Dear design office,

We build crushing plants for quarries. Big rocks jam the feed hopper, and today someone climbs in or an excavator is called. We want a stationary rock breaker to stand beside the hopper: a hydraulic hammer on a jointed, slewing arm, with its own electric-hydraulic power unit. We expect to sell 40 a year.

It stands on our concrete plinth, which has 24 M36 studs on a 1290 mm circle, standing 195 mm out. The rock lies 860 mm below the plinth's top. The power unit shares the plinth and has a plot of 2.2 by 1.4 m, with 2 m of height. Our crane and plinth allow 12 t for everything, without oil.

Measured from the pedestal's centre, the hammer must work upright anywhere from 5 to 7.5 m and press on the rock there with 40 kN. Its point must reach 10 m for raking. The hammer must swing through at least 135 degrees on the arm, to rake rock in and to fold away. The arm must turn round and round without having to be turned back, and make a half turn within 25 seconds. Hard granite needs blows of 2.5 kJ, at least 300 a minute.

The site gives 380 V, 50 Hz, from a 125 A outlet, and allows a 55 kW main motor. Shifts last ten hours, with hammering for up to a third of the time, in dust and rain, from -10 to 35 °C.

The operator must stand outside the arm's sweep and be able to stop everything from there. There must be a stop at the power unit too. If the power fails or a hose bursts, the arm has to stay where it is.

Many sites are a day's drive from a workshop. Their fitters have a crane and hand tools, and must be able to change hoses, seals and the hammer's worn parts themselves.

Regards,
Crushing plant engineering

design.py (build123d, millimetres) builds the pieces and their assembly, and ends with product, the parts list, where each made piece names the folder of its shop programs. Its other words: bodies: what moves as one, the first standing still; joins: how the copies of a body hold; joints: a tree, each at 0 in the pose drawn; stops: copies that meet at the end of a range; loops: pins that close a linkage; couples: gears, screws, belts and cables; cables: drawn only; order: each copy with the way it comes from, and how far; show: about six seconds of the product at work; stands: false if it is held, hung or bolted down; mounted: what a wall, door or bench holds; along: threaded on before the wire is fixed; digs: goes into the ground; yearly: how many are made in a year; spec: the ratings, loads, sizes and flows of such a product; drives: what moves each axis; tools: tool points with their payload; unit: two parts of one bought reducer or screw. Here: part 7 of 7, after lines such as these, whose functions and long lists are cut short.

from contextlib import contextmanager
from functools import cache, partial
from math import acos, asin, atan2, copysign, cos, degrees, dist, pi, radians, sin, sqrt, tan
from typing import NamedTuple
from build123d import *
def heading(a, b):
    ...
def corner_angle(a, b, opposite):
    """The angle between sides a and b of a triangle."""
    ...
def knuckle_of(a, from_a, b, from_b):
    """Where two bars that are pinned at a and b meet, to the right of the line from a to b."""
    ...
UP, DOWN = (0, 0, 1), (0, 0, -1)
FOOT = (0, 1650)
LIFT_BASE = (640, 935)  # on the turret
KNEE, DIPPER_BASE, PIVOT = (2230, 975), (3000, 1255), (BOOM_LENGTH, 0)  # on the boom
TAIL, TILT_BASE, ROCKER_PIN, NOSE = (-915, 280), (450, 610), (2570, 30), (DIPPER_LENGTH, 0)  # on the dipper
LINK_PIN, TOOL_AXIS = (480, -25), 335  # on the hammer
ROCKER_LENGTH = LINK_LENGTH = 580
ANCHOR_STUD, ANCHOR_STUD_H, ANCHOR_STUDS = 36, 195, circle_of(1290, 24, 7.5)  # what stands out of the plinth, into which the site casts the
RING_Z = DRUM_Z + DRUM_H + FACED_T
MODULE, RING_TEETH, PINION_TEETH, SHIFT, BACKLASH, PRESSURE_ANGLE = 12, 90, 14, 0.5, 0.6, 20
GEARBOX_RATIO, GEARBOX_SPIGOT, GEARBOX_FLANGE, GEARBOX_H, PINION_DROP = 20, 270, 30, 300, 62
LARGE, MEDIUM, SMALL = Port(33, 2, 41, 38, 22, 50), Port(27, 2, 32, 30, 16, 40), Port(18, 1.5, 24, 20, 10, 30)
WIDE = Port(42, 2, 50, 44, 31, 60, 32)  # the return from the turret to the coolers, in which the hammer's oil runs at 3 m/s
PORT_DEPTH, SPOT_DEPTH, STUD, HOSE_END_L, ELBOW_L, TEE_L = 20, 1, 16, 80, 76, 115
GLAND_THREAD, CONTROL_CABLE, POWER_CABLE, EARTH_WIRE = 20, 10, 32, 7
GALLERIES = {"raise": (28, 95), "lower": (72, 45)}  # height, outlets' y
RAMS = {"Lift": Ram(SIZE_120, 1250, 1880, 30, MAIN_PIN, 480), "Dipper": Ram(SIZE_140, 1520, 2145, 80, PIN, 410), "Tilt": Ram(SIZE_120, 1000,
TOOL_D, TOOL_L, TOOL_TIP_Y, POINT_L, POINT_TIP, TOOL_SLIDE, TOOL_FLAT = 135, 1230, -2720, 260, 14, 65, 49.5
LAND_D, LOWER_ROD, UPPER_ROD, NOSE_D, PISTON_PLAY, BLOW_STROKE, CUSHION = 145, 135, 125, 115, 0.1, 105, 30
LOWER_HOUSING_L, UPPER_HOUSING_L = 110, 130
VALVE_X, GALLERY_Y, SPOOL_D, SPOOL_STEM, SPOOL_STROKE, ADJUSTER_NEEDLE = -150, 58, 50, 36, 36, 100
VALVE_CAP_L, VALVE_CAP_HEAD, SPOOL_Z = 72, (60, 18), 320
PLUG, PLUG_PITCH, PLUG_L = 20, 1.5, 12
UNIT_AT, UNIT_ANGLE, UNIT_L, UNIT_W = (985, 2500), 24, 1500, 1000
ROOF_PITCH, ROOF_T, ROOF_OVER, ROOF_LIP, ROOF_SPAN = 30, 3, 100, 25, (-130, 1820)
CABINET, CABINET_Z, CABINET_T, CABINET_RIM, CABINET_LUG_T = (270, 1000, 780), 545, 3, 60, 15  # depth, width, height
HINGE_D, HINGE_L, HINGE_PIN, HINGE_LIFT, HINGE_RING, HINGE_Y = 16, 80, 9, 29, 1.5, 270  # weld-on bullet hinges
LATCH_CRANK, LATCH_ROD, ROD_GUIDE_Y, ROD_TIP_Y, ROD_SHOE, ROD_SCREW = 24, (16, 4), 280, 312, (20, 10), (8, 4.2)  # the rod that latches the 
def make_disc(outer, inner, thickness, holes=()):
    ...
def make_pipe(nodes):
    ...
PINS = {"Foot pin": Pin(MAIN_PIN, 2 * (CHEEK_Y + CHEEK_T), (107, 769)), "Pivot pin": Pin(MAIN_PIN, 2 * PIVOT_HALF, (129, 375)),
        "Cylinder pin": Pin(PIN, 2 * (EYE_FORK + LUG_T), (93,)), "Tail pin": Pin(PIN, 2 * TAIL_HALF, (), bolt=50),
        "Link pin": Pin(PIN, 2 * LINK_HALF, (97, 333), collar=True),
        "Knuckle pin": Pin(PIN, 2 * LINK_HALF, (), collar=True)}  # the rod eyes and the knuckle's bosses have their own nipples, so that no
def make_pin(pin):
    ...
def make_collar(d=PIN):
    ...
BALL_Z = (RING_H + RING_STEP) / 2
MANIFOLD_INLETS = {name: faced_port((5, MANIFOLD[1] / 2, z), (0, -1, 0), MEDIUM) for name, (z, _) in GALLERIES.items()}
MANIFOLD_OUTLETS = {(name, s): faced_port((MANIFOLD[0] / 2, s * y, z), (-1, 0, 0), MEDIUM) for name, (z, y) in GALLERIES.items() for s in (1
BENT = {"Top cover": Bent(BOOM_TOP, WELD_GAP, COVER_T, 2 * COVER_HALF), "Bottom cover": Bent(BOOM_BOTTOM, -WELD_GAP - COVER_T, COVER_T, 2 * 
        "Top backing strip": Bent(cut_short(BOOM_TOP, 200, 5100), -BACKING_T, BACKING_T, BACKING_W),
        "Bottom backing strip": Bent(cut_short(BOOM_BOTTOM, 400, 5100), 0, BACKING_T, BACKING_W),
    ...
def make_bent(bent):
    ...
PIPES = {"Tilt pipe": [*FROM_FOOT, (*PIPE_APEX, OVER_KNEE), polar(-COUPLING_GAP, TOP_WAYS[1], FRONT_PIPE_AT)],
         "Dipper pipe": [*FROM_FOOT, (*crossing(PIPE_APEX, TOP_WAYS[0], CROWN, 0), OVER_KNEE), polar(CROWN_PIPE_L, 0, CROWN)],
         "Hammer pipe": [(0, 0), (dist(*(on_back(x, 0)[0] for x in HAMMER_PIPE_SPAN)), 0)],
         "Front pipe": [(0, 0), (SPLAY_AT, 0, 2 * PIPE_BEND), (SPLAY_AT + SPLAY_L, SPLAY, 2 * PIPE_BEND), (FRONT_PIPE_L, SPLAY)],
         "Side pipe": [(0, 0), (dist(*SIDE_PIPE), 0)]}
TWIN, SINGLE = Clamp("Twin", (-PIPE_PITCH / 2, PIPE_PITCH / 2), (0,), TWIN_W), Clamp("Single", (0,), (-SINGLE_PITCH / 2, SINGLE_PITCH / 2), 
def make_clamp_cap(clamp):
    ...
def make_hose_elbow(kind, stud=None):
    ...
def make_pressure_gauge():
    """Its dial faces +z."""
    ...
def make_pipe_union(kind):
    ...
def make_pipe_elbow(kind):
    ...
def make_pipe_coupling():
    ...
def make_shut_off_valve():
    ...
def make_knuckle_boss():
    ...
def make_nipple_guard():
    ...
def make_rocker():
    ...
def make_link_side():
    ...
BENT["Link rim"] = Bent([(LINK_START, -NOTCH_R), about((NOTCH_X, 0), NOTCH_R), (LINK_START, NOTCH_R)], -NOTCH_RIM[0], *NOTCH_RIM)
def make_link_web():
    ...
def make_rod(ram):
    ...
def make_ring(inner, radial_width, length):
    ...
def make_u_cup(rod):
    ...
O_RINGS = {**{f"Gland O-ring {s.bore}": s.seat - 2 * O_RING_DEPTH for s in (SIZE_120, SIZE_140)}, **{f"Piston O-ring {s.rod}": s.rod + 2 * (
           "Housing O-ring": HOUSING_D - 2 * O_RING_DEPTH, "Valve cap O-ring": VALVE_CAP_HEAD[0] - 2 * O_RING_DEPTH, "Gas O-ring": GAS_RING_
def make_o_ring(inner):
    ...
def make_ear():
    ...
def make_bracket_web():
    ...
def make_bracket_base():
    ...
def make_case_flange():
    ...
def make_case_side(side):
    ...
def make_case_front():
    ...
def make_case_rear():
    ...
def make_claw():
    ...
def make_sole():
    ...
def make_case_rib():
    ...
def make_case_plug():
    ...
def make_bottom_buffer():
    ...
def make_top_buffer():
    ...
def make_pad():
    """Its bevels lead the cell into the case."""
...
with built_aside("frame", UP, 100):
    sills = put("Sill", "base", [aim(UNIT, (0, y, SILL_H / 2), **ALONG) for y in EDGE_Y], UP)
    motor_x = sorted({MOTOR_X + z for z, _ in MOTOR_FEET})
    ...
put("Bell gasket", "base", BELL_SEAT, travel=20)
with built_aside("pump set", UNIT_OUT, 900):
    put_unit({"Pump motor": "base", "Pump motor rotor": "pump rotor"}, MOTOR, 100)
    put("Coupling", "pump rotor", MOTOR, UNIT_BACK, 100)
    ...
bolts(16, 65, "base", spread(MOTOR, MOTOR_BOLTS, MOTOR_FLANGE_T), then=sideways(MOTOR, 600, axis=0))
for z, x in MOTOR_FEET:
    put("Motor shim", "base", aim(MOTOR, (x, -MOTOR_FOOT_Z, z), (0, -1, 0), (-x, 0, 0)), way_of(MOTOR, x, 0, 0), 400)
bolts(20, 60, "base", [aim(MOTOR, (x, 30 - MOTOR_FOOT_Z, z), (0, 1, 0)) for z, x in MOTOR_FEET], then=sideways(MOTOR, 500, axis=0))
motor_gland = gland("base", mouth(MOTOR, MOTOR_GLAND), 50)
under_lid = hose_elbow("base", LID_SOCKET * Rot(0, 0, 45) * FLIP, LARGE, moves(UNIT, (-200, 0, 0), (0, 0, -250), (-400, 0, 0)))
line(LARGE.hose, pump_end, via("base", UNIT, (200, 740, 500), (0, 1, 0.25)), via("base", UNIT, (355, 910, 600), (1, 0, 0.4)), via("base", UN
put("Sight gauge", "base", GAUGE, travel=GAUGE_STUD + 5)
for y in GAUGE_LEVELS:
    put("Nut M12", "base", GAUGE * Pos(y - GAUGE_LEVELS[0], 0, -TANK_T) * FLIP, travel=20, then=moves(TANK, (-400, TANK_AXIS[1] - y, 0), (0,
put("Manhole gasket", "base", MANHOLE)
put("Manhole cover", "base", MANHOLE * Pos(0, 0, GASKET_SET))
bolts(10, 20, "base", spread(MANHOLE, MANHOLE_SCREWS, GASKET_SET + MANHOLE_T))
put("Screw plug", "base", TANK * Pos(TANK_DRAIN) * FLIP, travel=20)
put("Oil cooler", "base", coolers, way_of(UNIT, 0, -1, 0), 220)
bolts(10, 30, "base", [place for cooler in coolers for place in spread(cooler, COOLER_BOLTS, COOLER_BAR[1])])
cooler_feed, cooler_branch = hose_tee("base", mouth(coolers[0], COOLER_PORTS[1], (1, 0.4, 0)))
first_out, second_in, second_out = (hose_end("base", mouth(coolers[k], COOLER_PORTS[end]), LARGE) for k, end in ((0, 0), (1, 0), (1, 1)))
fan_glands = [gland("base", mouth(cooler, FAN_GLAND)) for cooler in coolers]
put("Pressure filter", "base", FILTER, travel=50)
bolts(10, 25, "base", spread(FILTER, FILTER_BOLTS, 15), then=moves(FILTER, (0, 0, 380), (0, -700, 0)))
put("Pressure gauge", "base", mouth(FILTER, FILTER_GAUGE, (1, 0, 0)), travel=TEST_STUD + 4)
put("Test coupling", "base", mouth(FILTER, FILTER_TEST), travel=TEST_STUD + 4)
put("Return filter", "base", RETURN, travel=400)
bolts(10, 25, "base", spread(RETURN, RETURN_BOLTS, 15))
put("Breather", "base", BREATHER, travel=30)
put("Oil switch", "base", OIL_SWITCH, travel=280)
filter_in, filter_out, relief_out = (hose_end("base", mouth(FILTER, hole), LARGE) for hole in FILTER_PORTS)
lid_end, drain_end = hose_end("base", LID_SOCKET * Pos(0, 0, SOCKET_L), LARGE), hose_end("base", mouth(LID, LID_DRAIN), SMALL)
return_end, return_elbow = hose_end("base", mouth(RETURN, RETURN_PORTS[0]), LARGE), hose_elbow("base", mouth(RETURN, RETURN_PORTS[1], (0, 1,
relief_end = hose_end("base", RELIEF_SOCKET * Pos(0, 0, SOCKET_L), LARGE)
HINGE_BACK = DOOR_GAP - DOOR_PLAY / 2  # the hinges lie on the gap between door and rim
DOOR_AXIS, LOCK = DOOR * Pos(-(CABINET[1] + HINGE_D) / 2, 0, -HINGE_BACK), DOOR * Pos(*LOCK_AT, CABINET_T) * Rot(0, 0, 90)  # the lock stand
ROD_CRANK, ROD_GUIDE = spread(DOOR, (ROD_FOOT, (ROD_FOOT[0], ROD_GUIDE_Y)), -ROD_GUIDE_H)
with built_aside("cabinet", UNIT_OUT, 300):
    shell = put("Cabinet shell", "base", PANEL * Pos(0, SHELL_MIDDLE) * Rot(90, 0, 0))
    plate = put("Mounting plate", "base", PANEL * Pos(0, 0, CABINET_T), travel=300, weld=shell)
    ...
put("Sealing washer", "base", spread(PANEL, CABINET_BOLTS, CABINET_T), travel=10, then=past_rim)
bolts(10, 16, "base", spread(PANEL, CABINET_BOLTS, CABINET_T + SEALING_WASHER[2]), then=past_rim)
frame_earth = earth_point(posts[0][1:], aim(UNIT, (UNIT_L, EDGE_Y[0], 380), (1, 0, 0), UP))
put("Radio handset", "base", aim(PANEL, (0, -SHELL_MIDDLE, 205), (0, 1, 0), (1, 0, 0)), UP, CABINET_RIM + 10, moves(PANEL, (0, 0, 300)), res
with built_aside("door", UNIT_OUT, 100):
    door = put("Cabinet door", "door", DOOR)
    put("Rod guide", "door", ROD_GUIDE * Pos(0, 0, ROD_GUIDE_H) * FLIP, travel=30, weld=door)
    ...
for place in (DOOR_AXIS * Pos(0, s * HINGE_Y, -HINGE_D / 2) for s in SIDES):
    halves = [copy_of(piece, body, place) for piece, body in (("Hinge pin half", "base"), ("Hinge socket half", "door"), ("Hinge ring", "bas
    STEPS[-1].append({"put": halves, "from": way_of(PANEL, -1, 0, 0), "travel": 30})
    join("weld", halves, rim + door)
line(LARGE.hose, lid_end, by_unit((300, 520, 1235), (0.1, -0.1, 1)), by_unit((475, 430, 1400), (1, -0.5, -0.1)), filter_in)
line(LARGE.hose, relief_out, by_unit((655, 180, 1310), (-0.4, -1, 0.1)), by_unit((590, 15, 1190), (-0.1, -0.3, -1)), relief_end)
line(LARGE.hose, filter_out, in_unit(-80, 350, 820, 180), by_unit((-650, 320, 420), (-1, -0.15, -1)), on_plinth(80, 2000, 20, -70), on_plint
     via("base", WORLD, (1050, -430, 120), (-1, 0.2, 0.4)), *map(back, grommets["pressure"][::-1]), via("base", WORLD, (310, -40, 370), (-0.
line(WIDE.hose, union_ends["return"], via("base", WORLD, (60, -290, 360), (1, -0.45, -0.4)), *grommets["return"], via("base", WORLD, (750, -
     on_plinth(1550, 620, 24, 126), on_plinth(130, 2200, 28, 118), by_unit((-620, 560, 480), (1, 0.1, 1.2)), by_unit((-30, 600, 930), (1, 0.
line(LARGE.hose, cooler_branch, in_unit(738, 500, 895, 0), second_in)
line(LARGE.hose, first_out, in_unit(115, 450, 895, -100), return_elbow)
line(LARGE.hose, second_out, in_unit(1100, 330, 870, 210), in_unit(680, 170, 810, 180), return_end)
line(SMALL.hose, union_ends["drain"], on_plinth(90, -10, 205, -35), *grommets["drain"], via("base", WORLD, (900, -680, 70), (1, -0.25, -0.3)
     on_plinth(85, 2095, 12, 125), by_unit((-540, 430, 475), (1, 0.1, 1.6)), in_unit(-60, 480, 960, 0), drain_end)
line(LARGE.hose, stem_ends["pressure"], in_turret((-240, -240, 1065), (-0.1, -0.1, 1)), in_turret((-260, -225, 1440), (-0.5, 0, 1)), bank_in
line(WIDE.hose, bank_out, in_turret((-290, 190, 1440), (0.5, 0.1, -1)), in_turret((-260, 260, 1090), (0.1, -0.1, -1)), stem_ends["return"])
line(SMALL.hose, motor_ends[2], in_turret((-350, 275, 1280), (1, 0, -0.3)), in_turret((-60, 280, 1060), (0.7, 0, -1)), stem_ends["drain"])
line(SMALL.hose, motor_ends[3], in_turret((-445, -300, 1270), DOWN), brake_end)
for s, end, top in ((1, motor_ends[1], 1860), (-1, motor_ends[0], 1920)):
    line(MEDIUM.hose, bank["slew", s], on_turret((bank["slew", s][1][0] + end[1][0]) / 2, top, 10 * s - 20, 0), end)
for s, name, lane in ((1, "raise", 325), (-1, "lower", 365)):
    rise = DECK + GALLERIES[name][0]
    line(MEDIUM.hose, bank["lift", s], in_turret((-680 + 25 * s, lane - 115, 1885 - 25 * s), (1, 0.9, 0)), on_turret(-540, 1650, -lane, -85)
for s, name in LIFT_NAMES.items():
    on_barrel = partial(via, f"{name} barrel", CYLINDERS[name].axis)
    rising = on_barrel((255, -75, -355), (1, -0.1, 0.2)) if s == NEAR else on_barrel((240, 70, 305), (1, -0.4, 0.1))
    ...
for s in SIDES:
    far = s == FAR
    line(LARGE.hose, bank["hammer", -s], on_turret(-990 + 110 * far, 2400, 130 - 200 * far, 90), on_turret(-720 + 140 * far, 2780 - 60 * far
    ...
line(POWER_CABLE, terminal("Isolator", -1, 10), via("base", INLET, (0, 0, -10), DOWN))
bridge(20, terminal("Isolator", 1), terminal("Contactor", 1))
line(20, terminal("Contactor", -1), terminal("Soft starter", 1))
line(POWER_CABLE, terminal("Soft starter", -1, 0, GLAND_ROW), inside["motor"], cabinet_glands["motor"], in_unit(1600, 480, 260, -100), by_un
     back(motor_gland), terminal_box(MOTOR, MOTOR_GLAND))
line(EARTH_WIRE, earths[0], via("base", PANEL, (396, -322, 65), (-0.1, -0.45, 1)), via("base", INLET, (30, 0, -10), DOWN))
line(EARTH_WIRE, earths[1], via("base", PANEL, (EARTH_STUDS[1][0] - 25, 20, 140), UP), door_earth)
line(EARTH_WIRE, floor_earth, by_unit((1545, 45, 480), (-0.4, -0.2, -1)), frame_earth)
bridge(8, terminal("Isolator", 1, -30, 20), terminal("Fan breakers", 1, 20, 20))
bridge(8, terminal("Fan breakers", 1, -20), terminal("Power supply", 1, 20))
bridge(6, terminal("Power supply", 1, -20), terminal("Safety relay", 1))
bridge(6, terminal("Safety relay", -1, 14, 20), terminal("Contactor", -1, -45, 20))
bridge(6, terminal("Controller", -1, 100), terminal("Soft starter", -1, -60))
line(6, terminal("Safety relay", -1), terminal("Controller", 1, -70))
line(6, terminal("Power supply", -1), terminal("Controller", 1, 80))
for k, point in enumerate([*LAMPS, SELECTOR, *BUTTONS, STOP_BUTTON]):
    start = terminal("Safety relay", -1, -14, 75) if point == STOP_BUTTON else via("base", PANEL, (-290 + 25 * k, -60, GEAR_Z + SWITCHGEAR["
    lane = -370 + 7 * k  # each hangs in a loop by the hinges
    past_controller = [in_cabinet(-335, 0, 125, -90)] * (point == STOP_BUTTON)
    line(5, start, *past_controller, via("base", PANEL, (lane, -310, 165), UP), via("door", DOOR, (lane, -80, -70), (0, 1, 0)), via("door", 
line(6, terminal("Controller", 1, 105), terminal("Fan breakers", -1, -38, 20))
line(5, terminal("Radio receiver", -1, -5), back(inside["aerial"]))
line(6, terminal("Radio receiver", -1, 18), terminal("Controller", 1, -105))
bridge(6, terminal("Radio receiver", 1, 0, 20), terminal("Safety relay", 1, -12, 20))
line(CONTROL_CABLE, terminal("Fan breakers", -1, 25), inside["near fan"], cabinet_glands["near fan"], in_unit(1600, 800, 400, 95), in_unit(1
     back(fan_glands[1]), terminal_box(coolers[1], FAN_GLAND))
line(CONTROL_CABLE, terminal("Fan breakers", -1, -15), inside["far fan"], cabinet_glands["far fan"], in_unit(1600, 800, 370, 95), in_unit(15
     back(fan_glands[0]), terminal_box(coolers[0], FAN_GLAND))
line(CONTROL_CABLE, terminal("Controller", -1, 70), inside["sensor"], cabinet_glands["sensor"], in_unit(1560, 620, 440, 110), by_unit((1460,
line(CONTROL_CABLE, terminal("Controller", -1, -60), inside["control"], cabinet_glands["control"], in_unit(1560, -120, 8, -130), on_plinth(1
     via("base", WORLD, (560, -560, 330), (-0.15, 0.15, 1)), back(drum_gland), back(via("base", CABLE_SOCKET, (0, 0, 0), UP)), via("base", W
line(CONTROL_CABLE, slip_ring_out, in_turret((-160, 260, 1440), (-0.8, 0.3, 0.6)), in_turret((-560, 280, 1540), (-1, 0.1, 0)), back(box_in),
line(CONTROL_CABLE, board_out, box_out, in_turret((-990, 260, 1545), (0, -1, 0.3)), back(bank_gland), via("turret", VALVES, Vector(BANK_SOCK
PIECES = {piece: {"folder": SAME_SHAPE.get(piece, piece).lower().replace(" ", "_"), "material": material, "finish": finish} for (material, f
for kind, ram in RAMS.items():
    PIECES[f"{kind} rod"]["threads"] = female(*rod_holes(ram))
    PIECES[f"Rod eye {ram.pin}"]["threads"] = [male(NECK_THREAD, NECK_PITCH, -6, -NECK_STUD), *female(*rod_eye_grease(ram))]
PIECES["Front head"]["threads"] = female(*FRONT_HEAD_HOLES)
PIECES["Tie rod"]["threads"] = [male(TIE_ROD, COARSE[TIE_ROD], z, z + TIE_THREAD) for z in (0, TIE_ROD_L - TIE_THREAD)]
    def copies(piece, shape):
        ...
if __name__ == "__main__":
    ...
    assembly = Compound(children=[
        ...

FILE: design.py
        *copies("Tilt rod", make_rod(RAMS["Tilt"])),  # Tilt rod
        *copies("Link web", make_link_web()),  # Link web
        *copies("Link rim", make_bent(BENT["Link rim"])),  # Link rim
        *copies("Link side", make_link_side()),  # Link side
        *copies("Knuckle boss", make_knuckle_boss()),  # Knuckle boss
        *copies("Nipple guard", make_nipple_guard()),  # Nipple guard
        *copies("Rocker", make_rocker()),  # Rocker
        *copies("Link pin", make_pin(PINS["Link pin"])),  # Link pin
        *copies("Knuckle pin", make_pin(PINS["Knuckle pin"])),  # Knuckle pin
        *copies("Collar", make_collar()),  # Collar
        *copies("Sole plate", make_sole()),  # Sole plate
        *copies("Case front", make_case_front()),  # Case front
        *copies("Case rear", make_case_rear()),  # Case rear
        *copies("Near case side", make_case_side("Near")),  # Near case side
        *copies("Far case side", make_case_side("Far")),  # Far case side
        *copies("Claw", make_claw()),  # Claw
        *copies("Case flange", make_case_flange()),  # Case flange
        *copies("Case rib", make_case_rib()),  # Case rib
        *copies("Bottom buffer", make_bottom_buffer()),  # Bottom buffer
        *copies("Front head", make_front_head()),  # Front head
        *copies("Upper tool bush", make_upper_tool_bush()),  # Upper tool bush
        *copies("Lower tool bush", make_lower_tool_bush()),  # Lower tool bush
        *copies("Tool", make_tool()),  # Tool
        *copies("Tool retainer", make_retainer()),  # Tool retainer
        *copies("Cross pin", make_cross_pin()),  # Cross pin
        *copies("Pin plug", make_pin_plug()),  # Pin plug
        *copies("Tie rod", make_tie_rod()),  # Tie rod
        *copies("Dowel", make_dowel()),  # Dowel
        *copies("Cylinder block", make_cylinder_block()),  # Cylinder block

        *copies("Lower seal housing", make_seal_housing(LOWER_ROD, LOWER_HOUSING_L)),  # Lower seal housing
        *copies("Hammer seal 135", make_u_cup(LOWER_ROD)),  # Hammer seal 135
        *copies("Hammer dust seal", make_u_cup(LOWER_ROD)),  # Hammer dust seal
        *copies("Housing O-ring", make_o_ring(O_RINGS["Housing O-ring"])),  # Housing O-ring
        *copies("Hammer piston", make_hammer_piston()),  # Hammer piston
        *copies("Upper seal housing", make_seal_housing(UPPER_ROD, UPPER_HOUSING_L, gas=True)),  # Upper seal housing
        *copies("Hammer seal 125", make_u_cup(UPPER_ROD)),  # Hammer seal 125
        *copies("Hammer gas seal", make_u_cup(UPPER_ROD)),  # Hammer gas seal
        *copies("Gas O-ring", make_o_ring(O_RINGS["Gas O-ring"])),  # Gas O-ring
        *copies("Valve spool", make_spool()),  # Valve spool
        *copies("Valve cap", make_valve_cap()),  # Valve cap
        *copies("Valve cap O-ring", make_o_ring(O_RINGS["Valve cap O-ring"])),  # Valve cap O-ring
        *copies("Screw plug", make_plug(PLUG)),  # Screw plug
        *copies("Gallery plug", make_plug(LARGE.size)),  # Gallery plug
        *copies("Stroke adjuster", make_screw_in_valve(ADJUSTER_NEEDLE)),  # Stroke adjuster
        *copies("Back head", make_back_head()),  # Back head
        *copies("Nut M42", make_nut(42)),  # Nut M42
        *copies("Accumulator O-ring", make_o_ring(O_RINGS["Accumulator O-ring"])),  # Accumulator O-ring
        *copies("Accumulator body", make_accumulator_body()),  # Accumulator body
        *copies("Accumulator diaphragm", make_accumulator_diaphragm()),  # Accumulator diaphragm
        *copies("Accumulator cover", make_accumulator_cover()),  # Accumulator cover
        *copies("Gas valve", make_screw_in_valve()),  # Gas valve
        *copies("Guide pad", make_pad()),  # Guide pad
        *copies("Pad stool", make_pad_stool()),  # Pad stool
        *copies("Pad screw", make_pad_screw()),  # Pad screw
        *copies("Top buffer", make_top_buffer()),  # Top buffer
        *copies("Case plug", make_case_plug()),  # Case plug
        *copies("Bracket base", make_bracket_base()),  # Bracket base
        *copies("Bracket web", make_bracket_web()),  # Bracket web
        *copies("Bracket ear", make_ear()),  # Bracket ear
        *copies("Bolt M30x110", make_bolt(30, 110)),  # Bolt M30x110
        *copies("Nut M30", make_nut(30)),  # Nut M30
        *copies("White collar", make_collar()),  # White collar
        *copies("Dipper pipe", make_pipe(PIPES["Dipper pipe"])),  # Dipper pipe
        *copies("Pipe elbow", make_pipe_elbow(LARGE)),  # Pipe elbow
        *copies("Small pipe elbow", make_pipe_elbow(MEDIUM)),  # Small pipe elbow
        *copies("Tilt pipe", make_pipe(PIPES["Tilt pipe"])),  # Tilt pipe
        *copies("Pipe union", make_pipe_union(LARGE)),  # Pipe union
        *copies("Small pipe union", make_pipe_union(MEDIUM)),  # Small pipe union
        *copies("Pipe coupling", make_pipe_coupling()),  # Pipe coupling
        *copies("Hammer pipe", make_pipe(PIPES["Hammer pipe"])),  # Hammer pipe
        *copies("Front pipe", make_pipe(PIPES["Front pipe"])),  # Front pipe
        *copies("Twin cap", make_clamp_cap(TWIN)),  # Twin cap
        *copies("Bolt M12x50", make_bolt(12, 50)),  # Bolt M12x50
        *copies("Side pipe", make_pipe(PIPES["Side pipe"])),  # Side pipe
        *copies("Single cap", make_clamp_cap(SINGLE)),  # Single cap
        *copies("Shut-off valve", make_shut_off_valve()),  # Shut-off valve
        *copies("Sill", make_sill()),  # Sill
        *copies("Cross sill", make_cross_sill()),  # Cross sill
        *copies("Motor pad", make_motor_pad()),  # Motor pad
        *copies("Tank shell", make_tank_shell()),  # Tank shell
        *copies("Baffle", make_baffle()),  # Baffle
        *copies("Tank end", make_tank_wall(TANK_END_HOLES)),  # Tank end
        *copies("Pump wall", make_tank_wall(PUMP_WALL_HOLES)),  # Pump wall
        *copies("Manhole ring", make_manhole_ring()),  # Manhole ring
        *copies("Pump ring", make_pump_ring()),  # Pump ring
        *copies("Tank lid", make_tank_lid()),  # Tank lid
        *copies("Drop pipe", make_drop_pipe()),  # Drop pipe
        *copies("Post", make_post()),  # Post
        *copies("Eaves rail", make_eaves_rail()),  # Eaves rail
        *copies("Tie rail", make_tie_rail()),  # Tie rail
        *copies("Cooler bar", make_cooler_bar()),  # Cooler bar
        *copies("Cabinet lug", make_cabinet_lug()),  # Cabinet lug
        *copies("Gable", make_gable()),  # Gable
        *copies("Roof", make_bent(BENT["Roof"])),  # Roof
        *copies("Roof eye", make_roof_eye()),  # Roof eye
        *copies("Bell gasket", make_bell_gasket()),  # Bell gasket
        *copies("Pump motor", make_motor()),  # Pump motor
        *copies("Pump motor rotor", make_motor_rotor()),  # Pump motor rotor
        *copies("Coupling", make_coupling()),  # Coupling
        *copies("Set screw", make_set_screw()),  # Set screw
        *copies("Bell housing", make_bell_housing()),  # Bell housing
        *copies("Pump gasket", make_pump_gasket()),  # Pump gasket
        *copies("Pump", make_pump()),  # Pump
        *copies("Pump shaft", make_pump_shaft()),  # Pump shaft
        *copies("Suction strainer", make_strainer()),  # Suction strainer
        *copies("Bolt M16x65", make_bolt(16, 65)),  # Bolt M16x65
        *copies("Motor shim", make_motor_shim()),  # Motor shim
        *copies("Cable gland M50", make_cable_gland(50, POWER_CABLE)),  # Cable gland M50
        *copies("Sight gauge", make_sight_gauge()),  # Sight gauge
        *copies("Nut M12", make_nut(12)),  # Nut M12
        *copies("Manhole gasket", make_manhole_gasket()),  # Manhole gasket
        *copies("Manhole cover", make_manhole_cover()),  # Manhole cover
        *copies("Bolt M10x20", make_bolt(10, 20)),  # Bolt M10x20
        *copies("Oil cooler", make_cooler()),  # Oil cooler
        *copies("Pressure filter", make_pressure_filter()),  # Pressure filter
        *copies("Pressure gauge", make_pressure_gauge()),  # Pressure gauge
        *copies("Return filter", make_return_filter()),  # Return filter
        *copies("Breather", make_breather()),  # Breather
        *copies("Oil switch", make_oil_switch()),  # Oil switch
        *copies("Cabinet shell", make_cabinet_shell()),  # Cabinet shell
        *copies("Mounting plate", make_mounting_plate()),  # Mounting plate
        *copies("Cabinet floor", make_cabinet_end(FLOOR_HOLES)),  # Cabinet floor
        *copies("Cabinet top", make_cabinet_end()),  # Cabinet top
        *copies("Cabinet rim", make_cabinet_rim()),  # Cabinet rim
        *copies("Door lug", make_door_lug()),  # Door lug
        *copies("Earth stud", make_earth_stud()),  # Earth stud
        *copies("Cable lug", make_cable_lug()),  # Cable lug
        *copies("Nut M8", make_nut(8)),  # Nut M8
        *copies("Isolator", make_switchgear("Isolator")),  # Isolator
        *copies("Cap screw M5x10", make_cap_screw(5, 10)),  # Cap screw M5x10
        *copies("Contactor", make_switchgear("Contactor")),  # Contactor
        *copies("Soft starter", make_switchgear("Soft starter")),  # Soft starter
        *copies("Fan breakers", make_switchgear("Fan breakers")),  # Fan breakers
        *copies("Power supply", make_switchgear("Power supply")),  # Power supply
        *copies("Safety relay", make_switchgear("Safety relay")),  # Safety relay
        *copies("Controller", make_switchgear("Controller")),  # Controller
        *copies("Radio receiver", make_switchgear("Radio receiver")),  # Radio receiver
        *copies("Radio handset", make_handset()),  # Radio handset
        *copies("Gland nut M50", make_nut(50)),  # Gland nut M50
        *copies("Gland nut M20", make_nut(20)),  # Gland nut M20
        *copies("Aerial", make_aerial()),  # Aerial
        *copies("Gland plug", make_gland_plug()),  # Gland plug
        *copies("Mains inlet", make_mains_inlet()),  # Mains inlet
        *copies("Cap screw M6x20", make_cap_screw(6, 20)),  # Cap screw M6x20
        *copies("Nut M6", make_nut(6)),  # Nut M6
        *copies("Sealing washer", make_disc(*SEALING_WASHER)),  # Sealing washer
        *copies("Bolt M10x16", make_bolt(10, 16)),  # Bolt M10x16
        *copies("Cabinet door", make_cabinet_door()),  # Cabinet door
        *copies("Door seal", make_door_seal()),  # Door seal
        *copies("Lamp", make_operator(28, 14)),  # Lamp
        *copies("Operator nut", make_ring(22, 4, 6)),  # Operator nut
        *copies("Selector", make_operator(40, 28)),  # Selector
        *copies("Emergency stop", make_operator(40, 32)),  # Emergency stop
        *copies("Push button", make_operator(24, 12)),  # Push button
        *copies("Isolator handle", make_isolator_handle()),  # Isolator handle
        *copies("Door lock", make_door_lock()),  # Door lock
        *copies("Door latch", make_door_latch()),  # Door latch
        *copies("Latch tongue", make_latch_tongue()),  # Latch tongue
        *copies("Latch rod", make_latch_rod()),  # Latch rod
        *copies("Rod guide", make_rod_guide()),  # Rod guide
        *copies("Rod screw", make_rod_screw()),  # Rod screw
        *copies("Hinge pin half", make_hinge_pin_half()),  # Hinge pin half
        *copies("Hinge socket half", make_hinge_socket_half()),  # Hinge socket half
        *copies("Hinge ring", make_hinge_ring()),  # Hinge ring
        *copies("Hose elbow", make_hose_elbow(MEDIUM)),  # Hose elbow
        *copies("Hose elbow M33", make_hose_elbow(LARGE)),  # Hose elbow M33
        *copies("Hose elbow M42", make_hose_elbow(WIDE)),  # Hose elbow M42
    ])

PIN_AXIS = way_of(SIDE, *UP)


def hinge(name, on, moves, frame, at=(0, 0), **more):
    return {"name": name, "type": "hinge", "on": on, "moves": moves, "at": spot(frame, *at), "axis": way_of(frame, *UP), **more}


def slide(name, on, moves, frame, low, high, **more):
    return {"name": name, "type": "slide", "on": on, "moves": moves, "at": spot(frame, 0, 0), "axis": way_of(frame, *UP), "range": [round(low, 2), round(high, 2)], **more}


def swing(ram, angle_at):
    """A joint's range, from a cylinder that is closed to one that is open, just short of the stroke's ends."""
    cylinder = CYLINDERS[ram]
    return sorted(round(angle_at(length) - angle_at(cylinder.length), 1) for length in (cylinder.ram.closed + 2, cylinder.ram.closed + cylinder.ram.stroke - 2))


def thrust(cylinder, pressure):
    return round(pressure * pi * cylinder.ram.size.bore ** 2 / 4)


def oil_way(frame, start, end):
    """A passage between two ports, from just behind the stud in each."""
    behind = lambda hole: spot(frame, *(Vector(hole.at) + Vector(hole.along) * (STUD + 2)))
    return {"of": "oil", "bar": 10 * PRESSURE, "in": behind(start), "out": behind(end), "bore": MEDIUM.bore - 2}


def tilt_at(length):
    return heading(NOSE, knuckle_of(NOSE, dist((0, 0), LINK_PIN), knuckle_of(ROCKER_PIN, ROCKER_LENGTH, TILT_BASE, length), LINK_LENGTH))


RANGES = {"boom": swing("right lift", lambda length: corner_angle(dist(FOOT, LIFT_BASE), dist(FOOT, KNEE_AT), length)),
          "dipper": swing("dipper", lambda length: -corner_angle(dist(PIVOT, DIPPER_BASE), dist(PIVOT, TAIL_AT), length)), "tilt": swing("tilt", tilt_at)}
CARRIERS = {"right lift": ("turret", "boom"), "left lift": ("turret", "boom"), "dipper": ("boom", "dipper"), "tilt": ("dipper", "rocker")}
# The pump gives 140 litres a minute. Hammering at 17 MPa takes 47 kW, and the heaviest pose 19 MPa and 52 kW; a stall on the relief valve takes 69 kW, which the motor bears for a minute.
# A dual over-centre valve on each cylinder holds the load. The spools give a rod end half the oil of a cap end, so that no port passes more than 125 litres a minute.
PRESSURE, RELIEF = 25, 28  # MPa, of the main relief valve and of the over-centre valves
OIL = {"right lift": 60, "left lift": 60, "dipper": 125, "tilt": 105}  # litres a minute, one axis at a time
STROKES = {name: (c.ram.closed - c.length, c.ram.closed + c.ram.stroke - c.length) for name, c in CYLINDERS.items()}
EAVES_CORNER = (ROOF_OVER - HINGE_D / 2, ROOF_SPAN[1] - UNIT_L - CABINET_LUG_T - DOOR_Z + HINGE_BACK)  # from the hinges; the open door's face meets it
DOOR_SWING = round(180 - heading((0, 0), EAVES_CORNER) - degrees(asin((HINGE_BACK + CABINET_T) / dist((0, 0), EAVES_CORNER))), 1)

product = {
    "name": "Pedestal rock breaker boom",
    "yearly": 40,
    "pieces": PIECES,
    "bodies": BODIES,
    "joins": JOINS,
    "joints": [
        hinge("slew", "base", "turret", Pos(0, 0, RING_Z + BALL_Z)),  # endless, through the rotary union
        hinge("pinion", "turret", "pinion", GEARBOX),
        hinge("slew rotor", "turret", "slew rotor", BRAKE),
        hinge("boom", "turret", "boom", BOOM, range=RANGES["boom"]),
        hinge("dipper", "boom", "dipper", DIPPER, range=RANGES["dipper"]),
        hinge("tilt", "dipper", "hammer", HAMMER, range=RANGES["tilt"]),
        hinge("rocker", "dipper", "rocker", ROCKER),
        hinge("link", "rocker", "link", LINK),
        *(hinge(f"{name} base", CARRIERS[name][0], f"{name} barrel", c.axis) for name, c in CYLINDERS.items()),
        *(slide(f"{name} stroke", f"{name} barrel", f"{name} rod", c.axis * Pos(c.ram.gland_end, 0) * ON_END, *STROKES[name]) for name, c in CYLINDERS.items()),
        slide("blow", "hammer", "hammer piston", BLOCK, 0, BLOW_STROKE, holds_by="load"),
        slide("spool", "hammer", "spool", BLOCK * Pos(VALVE_X, 0, SPOOL_Z), 0, SPOOL_STROKE, holds_by="load"),
        slide("tool", "hammer", "tool", FRONT_HEAD, 0, TOOL_SLIDE, holds_by="load", after={"blow": CUSHION}),
        hinge("pump", "base", "pump rotor", MOTOR),
        hinge("door", "base", "door", DOOR_AXIS * Rot(90, 0, 0), range=[0, DOOR_SWING], holds_by="hand"),
        hinge("door latch", "door", "door latch", LOCK * FLIP, range=[0, 90], holds_by=["Door latch-1", "Door lock-1"]),
        hinge("latch rod", "door latch", "latch rod", ROD_CRANK),
    ],

    "stops": [
        *({"joint": f"{name} stroke", "at": round(at, 2), "between": [c.piston, other]} for name, c in CYLINDERS.items() for at, other in zip(STROKES[name], (c.cap, c.gland))),
        {"joint": "blow", "at": 0, "between": ["Hammer piston-1", "Lower seal housing-1"]}, {"joint": "blow", "at": BLOW_STROKE, "between": ["Hammer piston-1", "Upper seal housing-1"]},
        {"joint": "spool", "at": 0, "between": ["Valve spool-1", "Cylinder block-1"]}, {"joint": "spool", "at": SPOOL_STROKE, "between": ["Valve spool-1", "Valve cap-1"]},
        {"joint": "tool", "at": 0, "between": ["Tool-1", "Tool retainer-1"]}, {"joint": "tool", "at": TOOL_SLIDE, "between": ["Tool-1", "Upper tool bush-1"]},
        {"joint": "door", "at": 0, "between": ["Cabinet door-1", "Door lug-2"]}, {"joint": "door", "at": DOOR_SWING, "between": ["Cabinet door-1", "Roof-1"]},
    ],
    "loops": [
        *({"between": [f"{name} rod", CARRIERS[name][1]], "at": spot(c.axis, c.length, 0), "axis": PIN_AXIS} for name, c in CYLINDERS.items()),
        {"between": ["link", "hammer"], "at": spot(HAMMER, *LINK_PIN), "axis": PIN_AXIS},
        {"between": ["latch rod", "door"], "type": "slot", "at": spot(ROD_GUIDE, 0, 0, -ROD_SCREW[1] / 2), "axis": UNIT_OUT, "along": list(UP)},
    ],
    "couples": [
        {"follows": "pinion", "drive": "slew", "ratio": -RING_TEETH / PINION_TEETH, "between": ["Pinion-1", "Slewing ring inner-1"]},
        {"follows": "slew rotor", "drive": "pinion", "ratio": GEARBOX_RATIO, "between": ["Slew gearbox input-1", "Slew gearbox output-1"], "unit": True},
    ],
    # The slew motor gives 500 N m through 129 : 1, less losses, and its spool passes 25 litres a minute at most, by solenoid or by lever. The cylinders move boom, dipper and hammer at about 6, 9 and 20 degrees a second.
    # A cylinder's rating is its push: it pulls with 141 kN (bore 120) or 226 kN (bore 140), and its brake is its valves
    "drives": [
        {"joint": "slew", "by": ["Slew motor-1", "Slew motor shaft-1"], "rated": 50000, "peak": 55000, "speed": 9, "brake": True},
        *({"joint": f"{name} stroke", "by": [c.barrel, c.piston], "rated": thrust(c, PRESSURE), "peak": thrust(c, RELIEF), "speed": round(OIL[name] * 1e6 / 60 / thrust(c, 1)), "brake": True} for name, c in CYLINDERS.items()),
        {"joint": "pump", "by": ["Pump motor-1", "Pump motor rotor-1"], "rated": 355, "peak": 780, "speed": 8880},
    ],
    "tools": [{"on": "Tool-1", "at": spot(CELL, 0, 0, TOOL_TIP_Y), "payload_kg": 0}],  # the load is the hammer, which is drawn; its point reaches 11.1 m from the slew axis
    # 380 V 125 A, from the site: inlet > isolator and breaker > contactor > soft starter > pump motor (103 A), 35 mm2.
    # Earth, from the inlet: a stud on the mounting plate, a core in each 380 V cable, and wires from studs to the door and the frame.
    # 380 V 1.6 A, from the isolator: fan breakers > each cooler's fan (0.7 A), and the power supply.
    # 24 V 10 A, from the power supply: controller, radio receiver with its aerial, the fans' contactor, lamps, buttons and oil switch (0.8 A), and the safety relay.
    # 24 V 6 A, from the safety relay, which the stop on the door opens, and so does the receiver at the handset's stop or on a lost signal:
    # the contactor's coil, and the control cable (24 V and CAN) > slip ring > valve driver board > terminal rail > ten solenoids of 0.75 A, five at a time.
    # Without power the spools centre, the over-centre valves hold and the slew brake closes.
    "cables": CABLES,
    "order": ORDER,
    "show": [
        {"move": {"right lift stroke": 180, "dipper stroke": -400, "tilt stroke": 160, "pump": 720, "door latch": 90}, "seconds": 1.5},
        {"move": {"slew": -35, "dipper stroke": -780, "tilt stroke": 300}, "seconds": 1.5},
        {"move": {"right lift stroke": -190}, "seconds": 1.2},
        {"move": {"blow": CUSHION, "tool": TOOL_SLIDE}, "seconds": 0.2},
        *[{"move": {"blow": BLOW_STROKE, "spool": SPOOL_STROKE, "tool": TOOL_SLIDE}, "seconds": 0.15}, {"move": {"blow": CUSHION, "spool": 0, "tool": 0}, "seconds": 0.1}] * 4,
        {"move": {"right lift stroke": 130, "blow": 0}, "seconds": 0.8},
        {"move": {"slew": 0, "right lift stroke": 0, "dipper stroke": 0, "tilt stroke": 0}, "seconds": 1.5},
    ],
    "stands": False,
    # The plinth holds these: its 24 M36 studs, with 70 kN in the worst at the lift cylinders' full 540 kN m, and 4 M16 studs in the sills.
    "mounted": [*(f"Foundation stud-{k + 1}" for k in range(len(ANCHOR_STUDS))), "Sill-1", "Sill-2"],
    "digs": ["Tool-1"],
    "spec": {
        "grams": 9900000, "volts": 380, "watts": 55000,
        "loads": [{"on": "Tool-1", "newtons": 40000, "way": HAMMER_UP, "at": spot(CELL, 0, 0, TOOL_TIP_Y)}, *({"in": CYLINDERS[name].barrel, "bar": 10 * RELIEF} for name in ("right lift", "dipper"))],
        "flows": [oil_way(LIFT_MANIFOLD, MANIFOLD_INLETS[name], MANIFOLD_OUTLETS[name, NEAR]) for name in GALLERIES],
    },
}
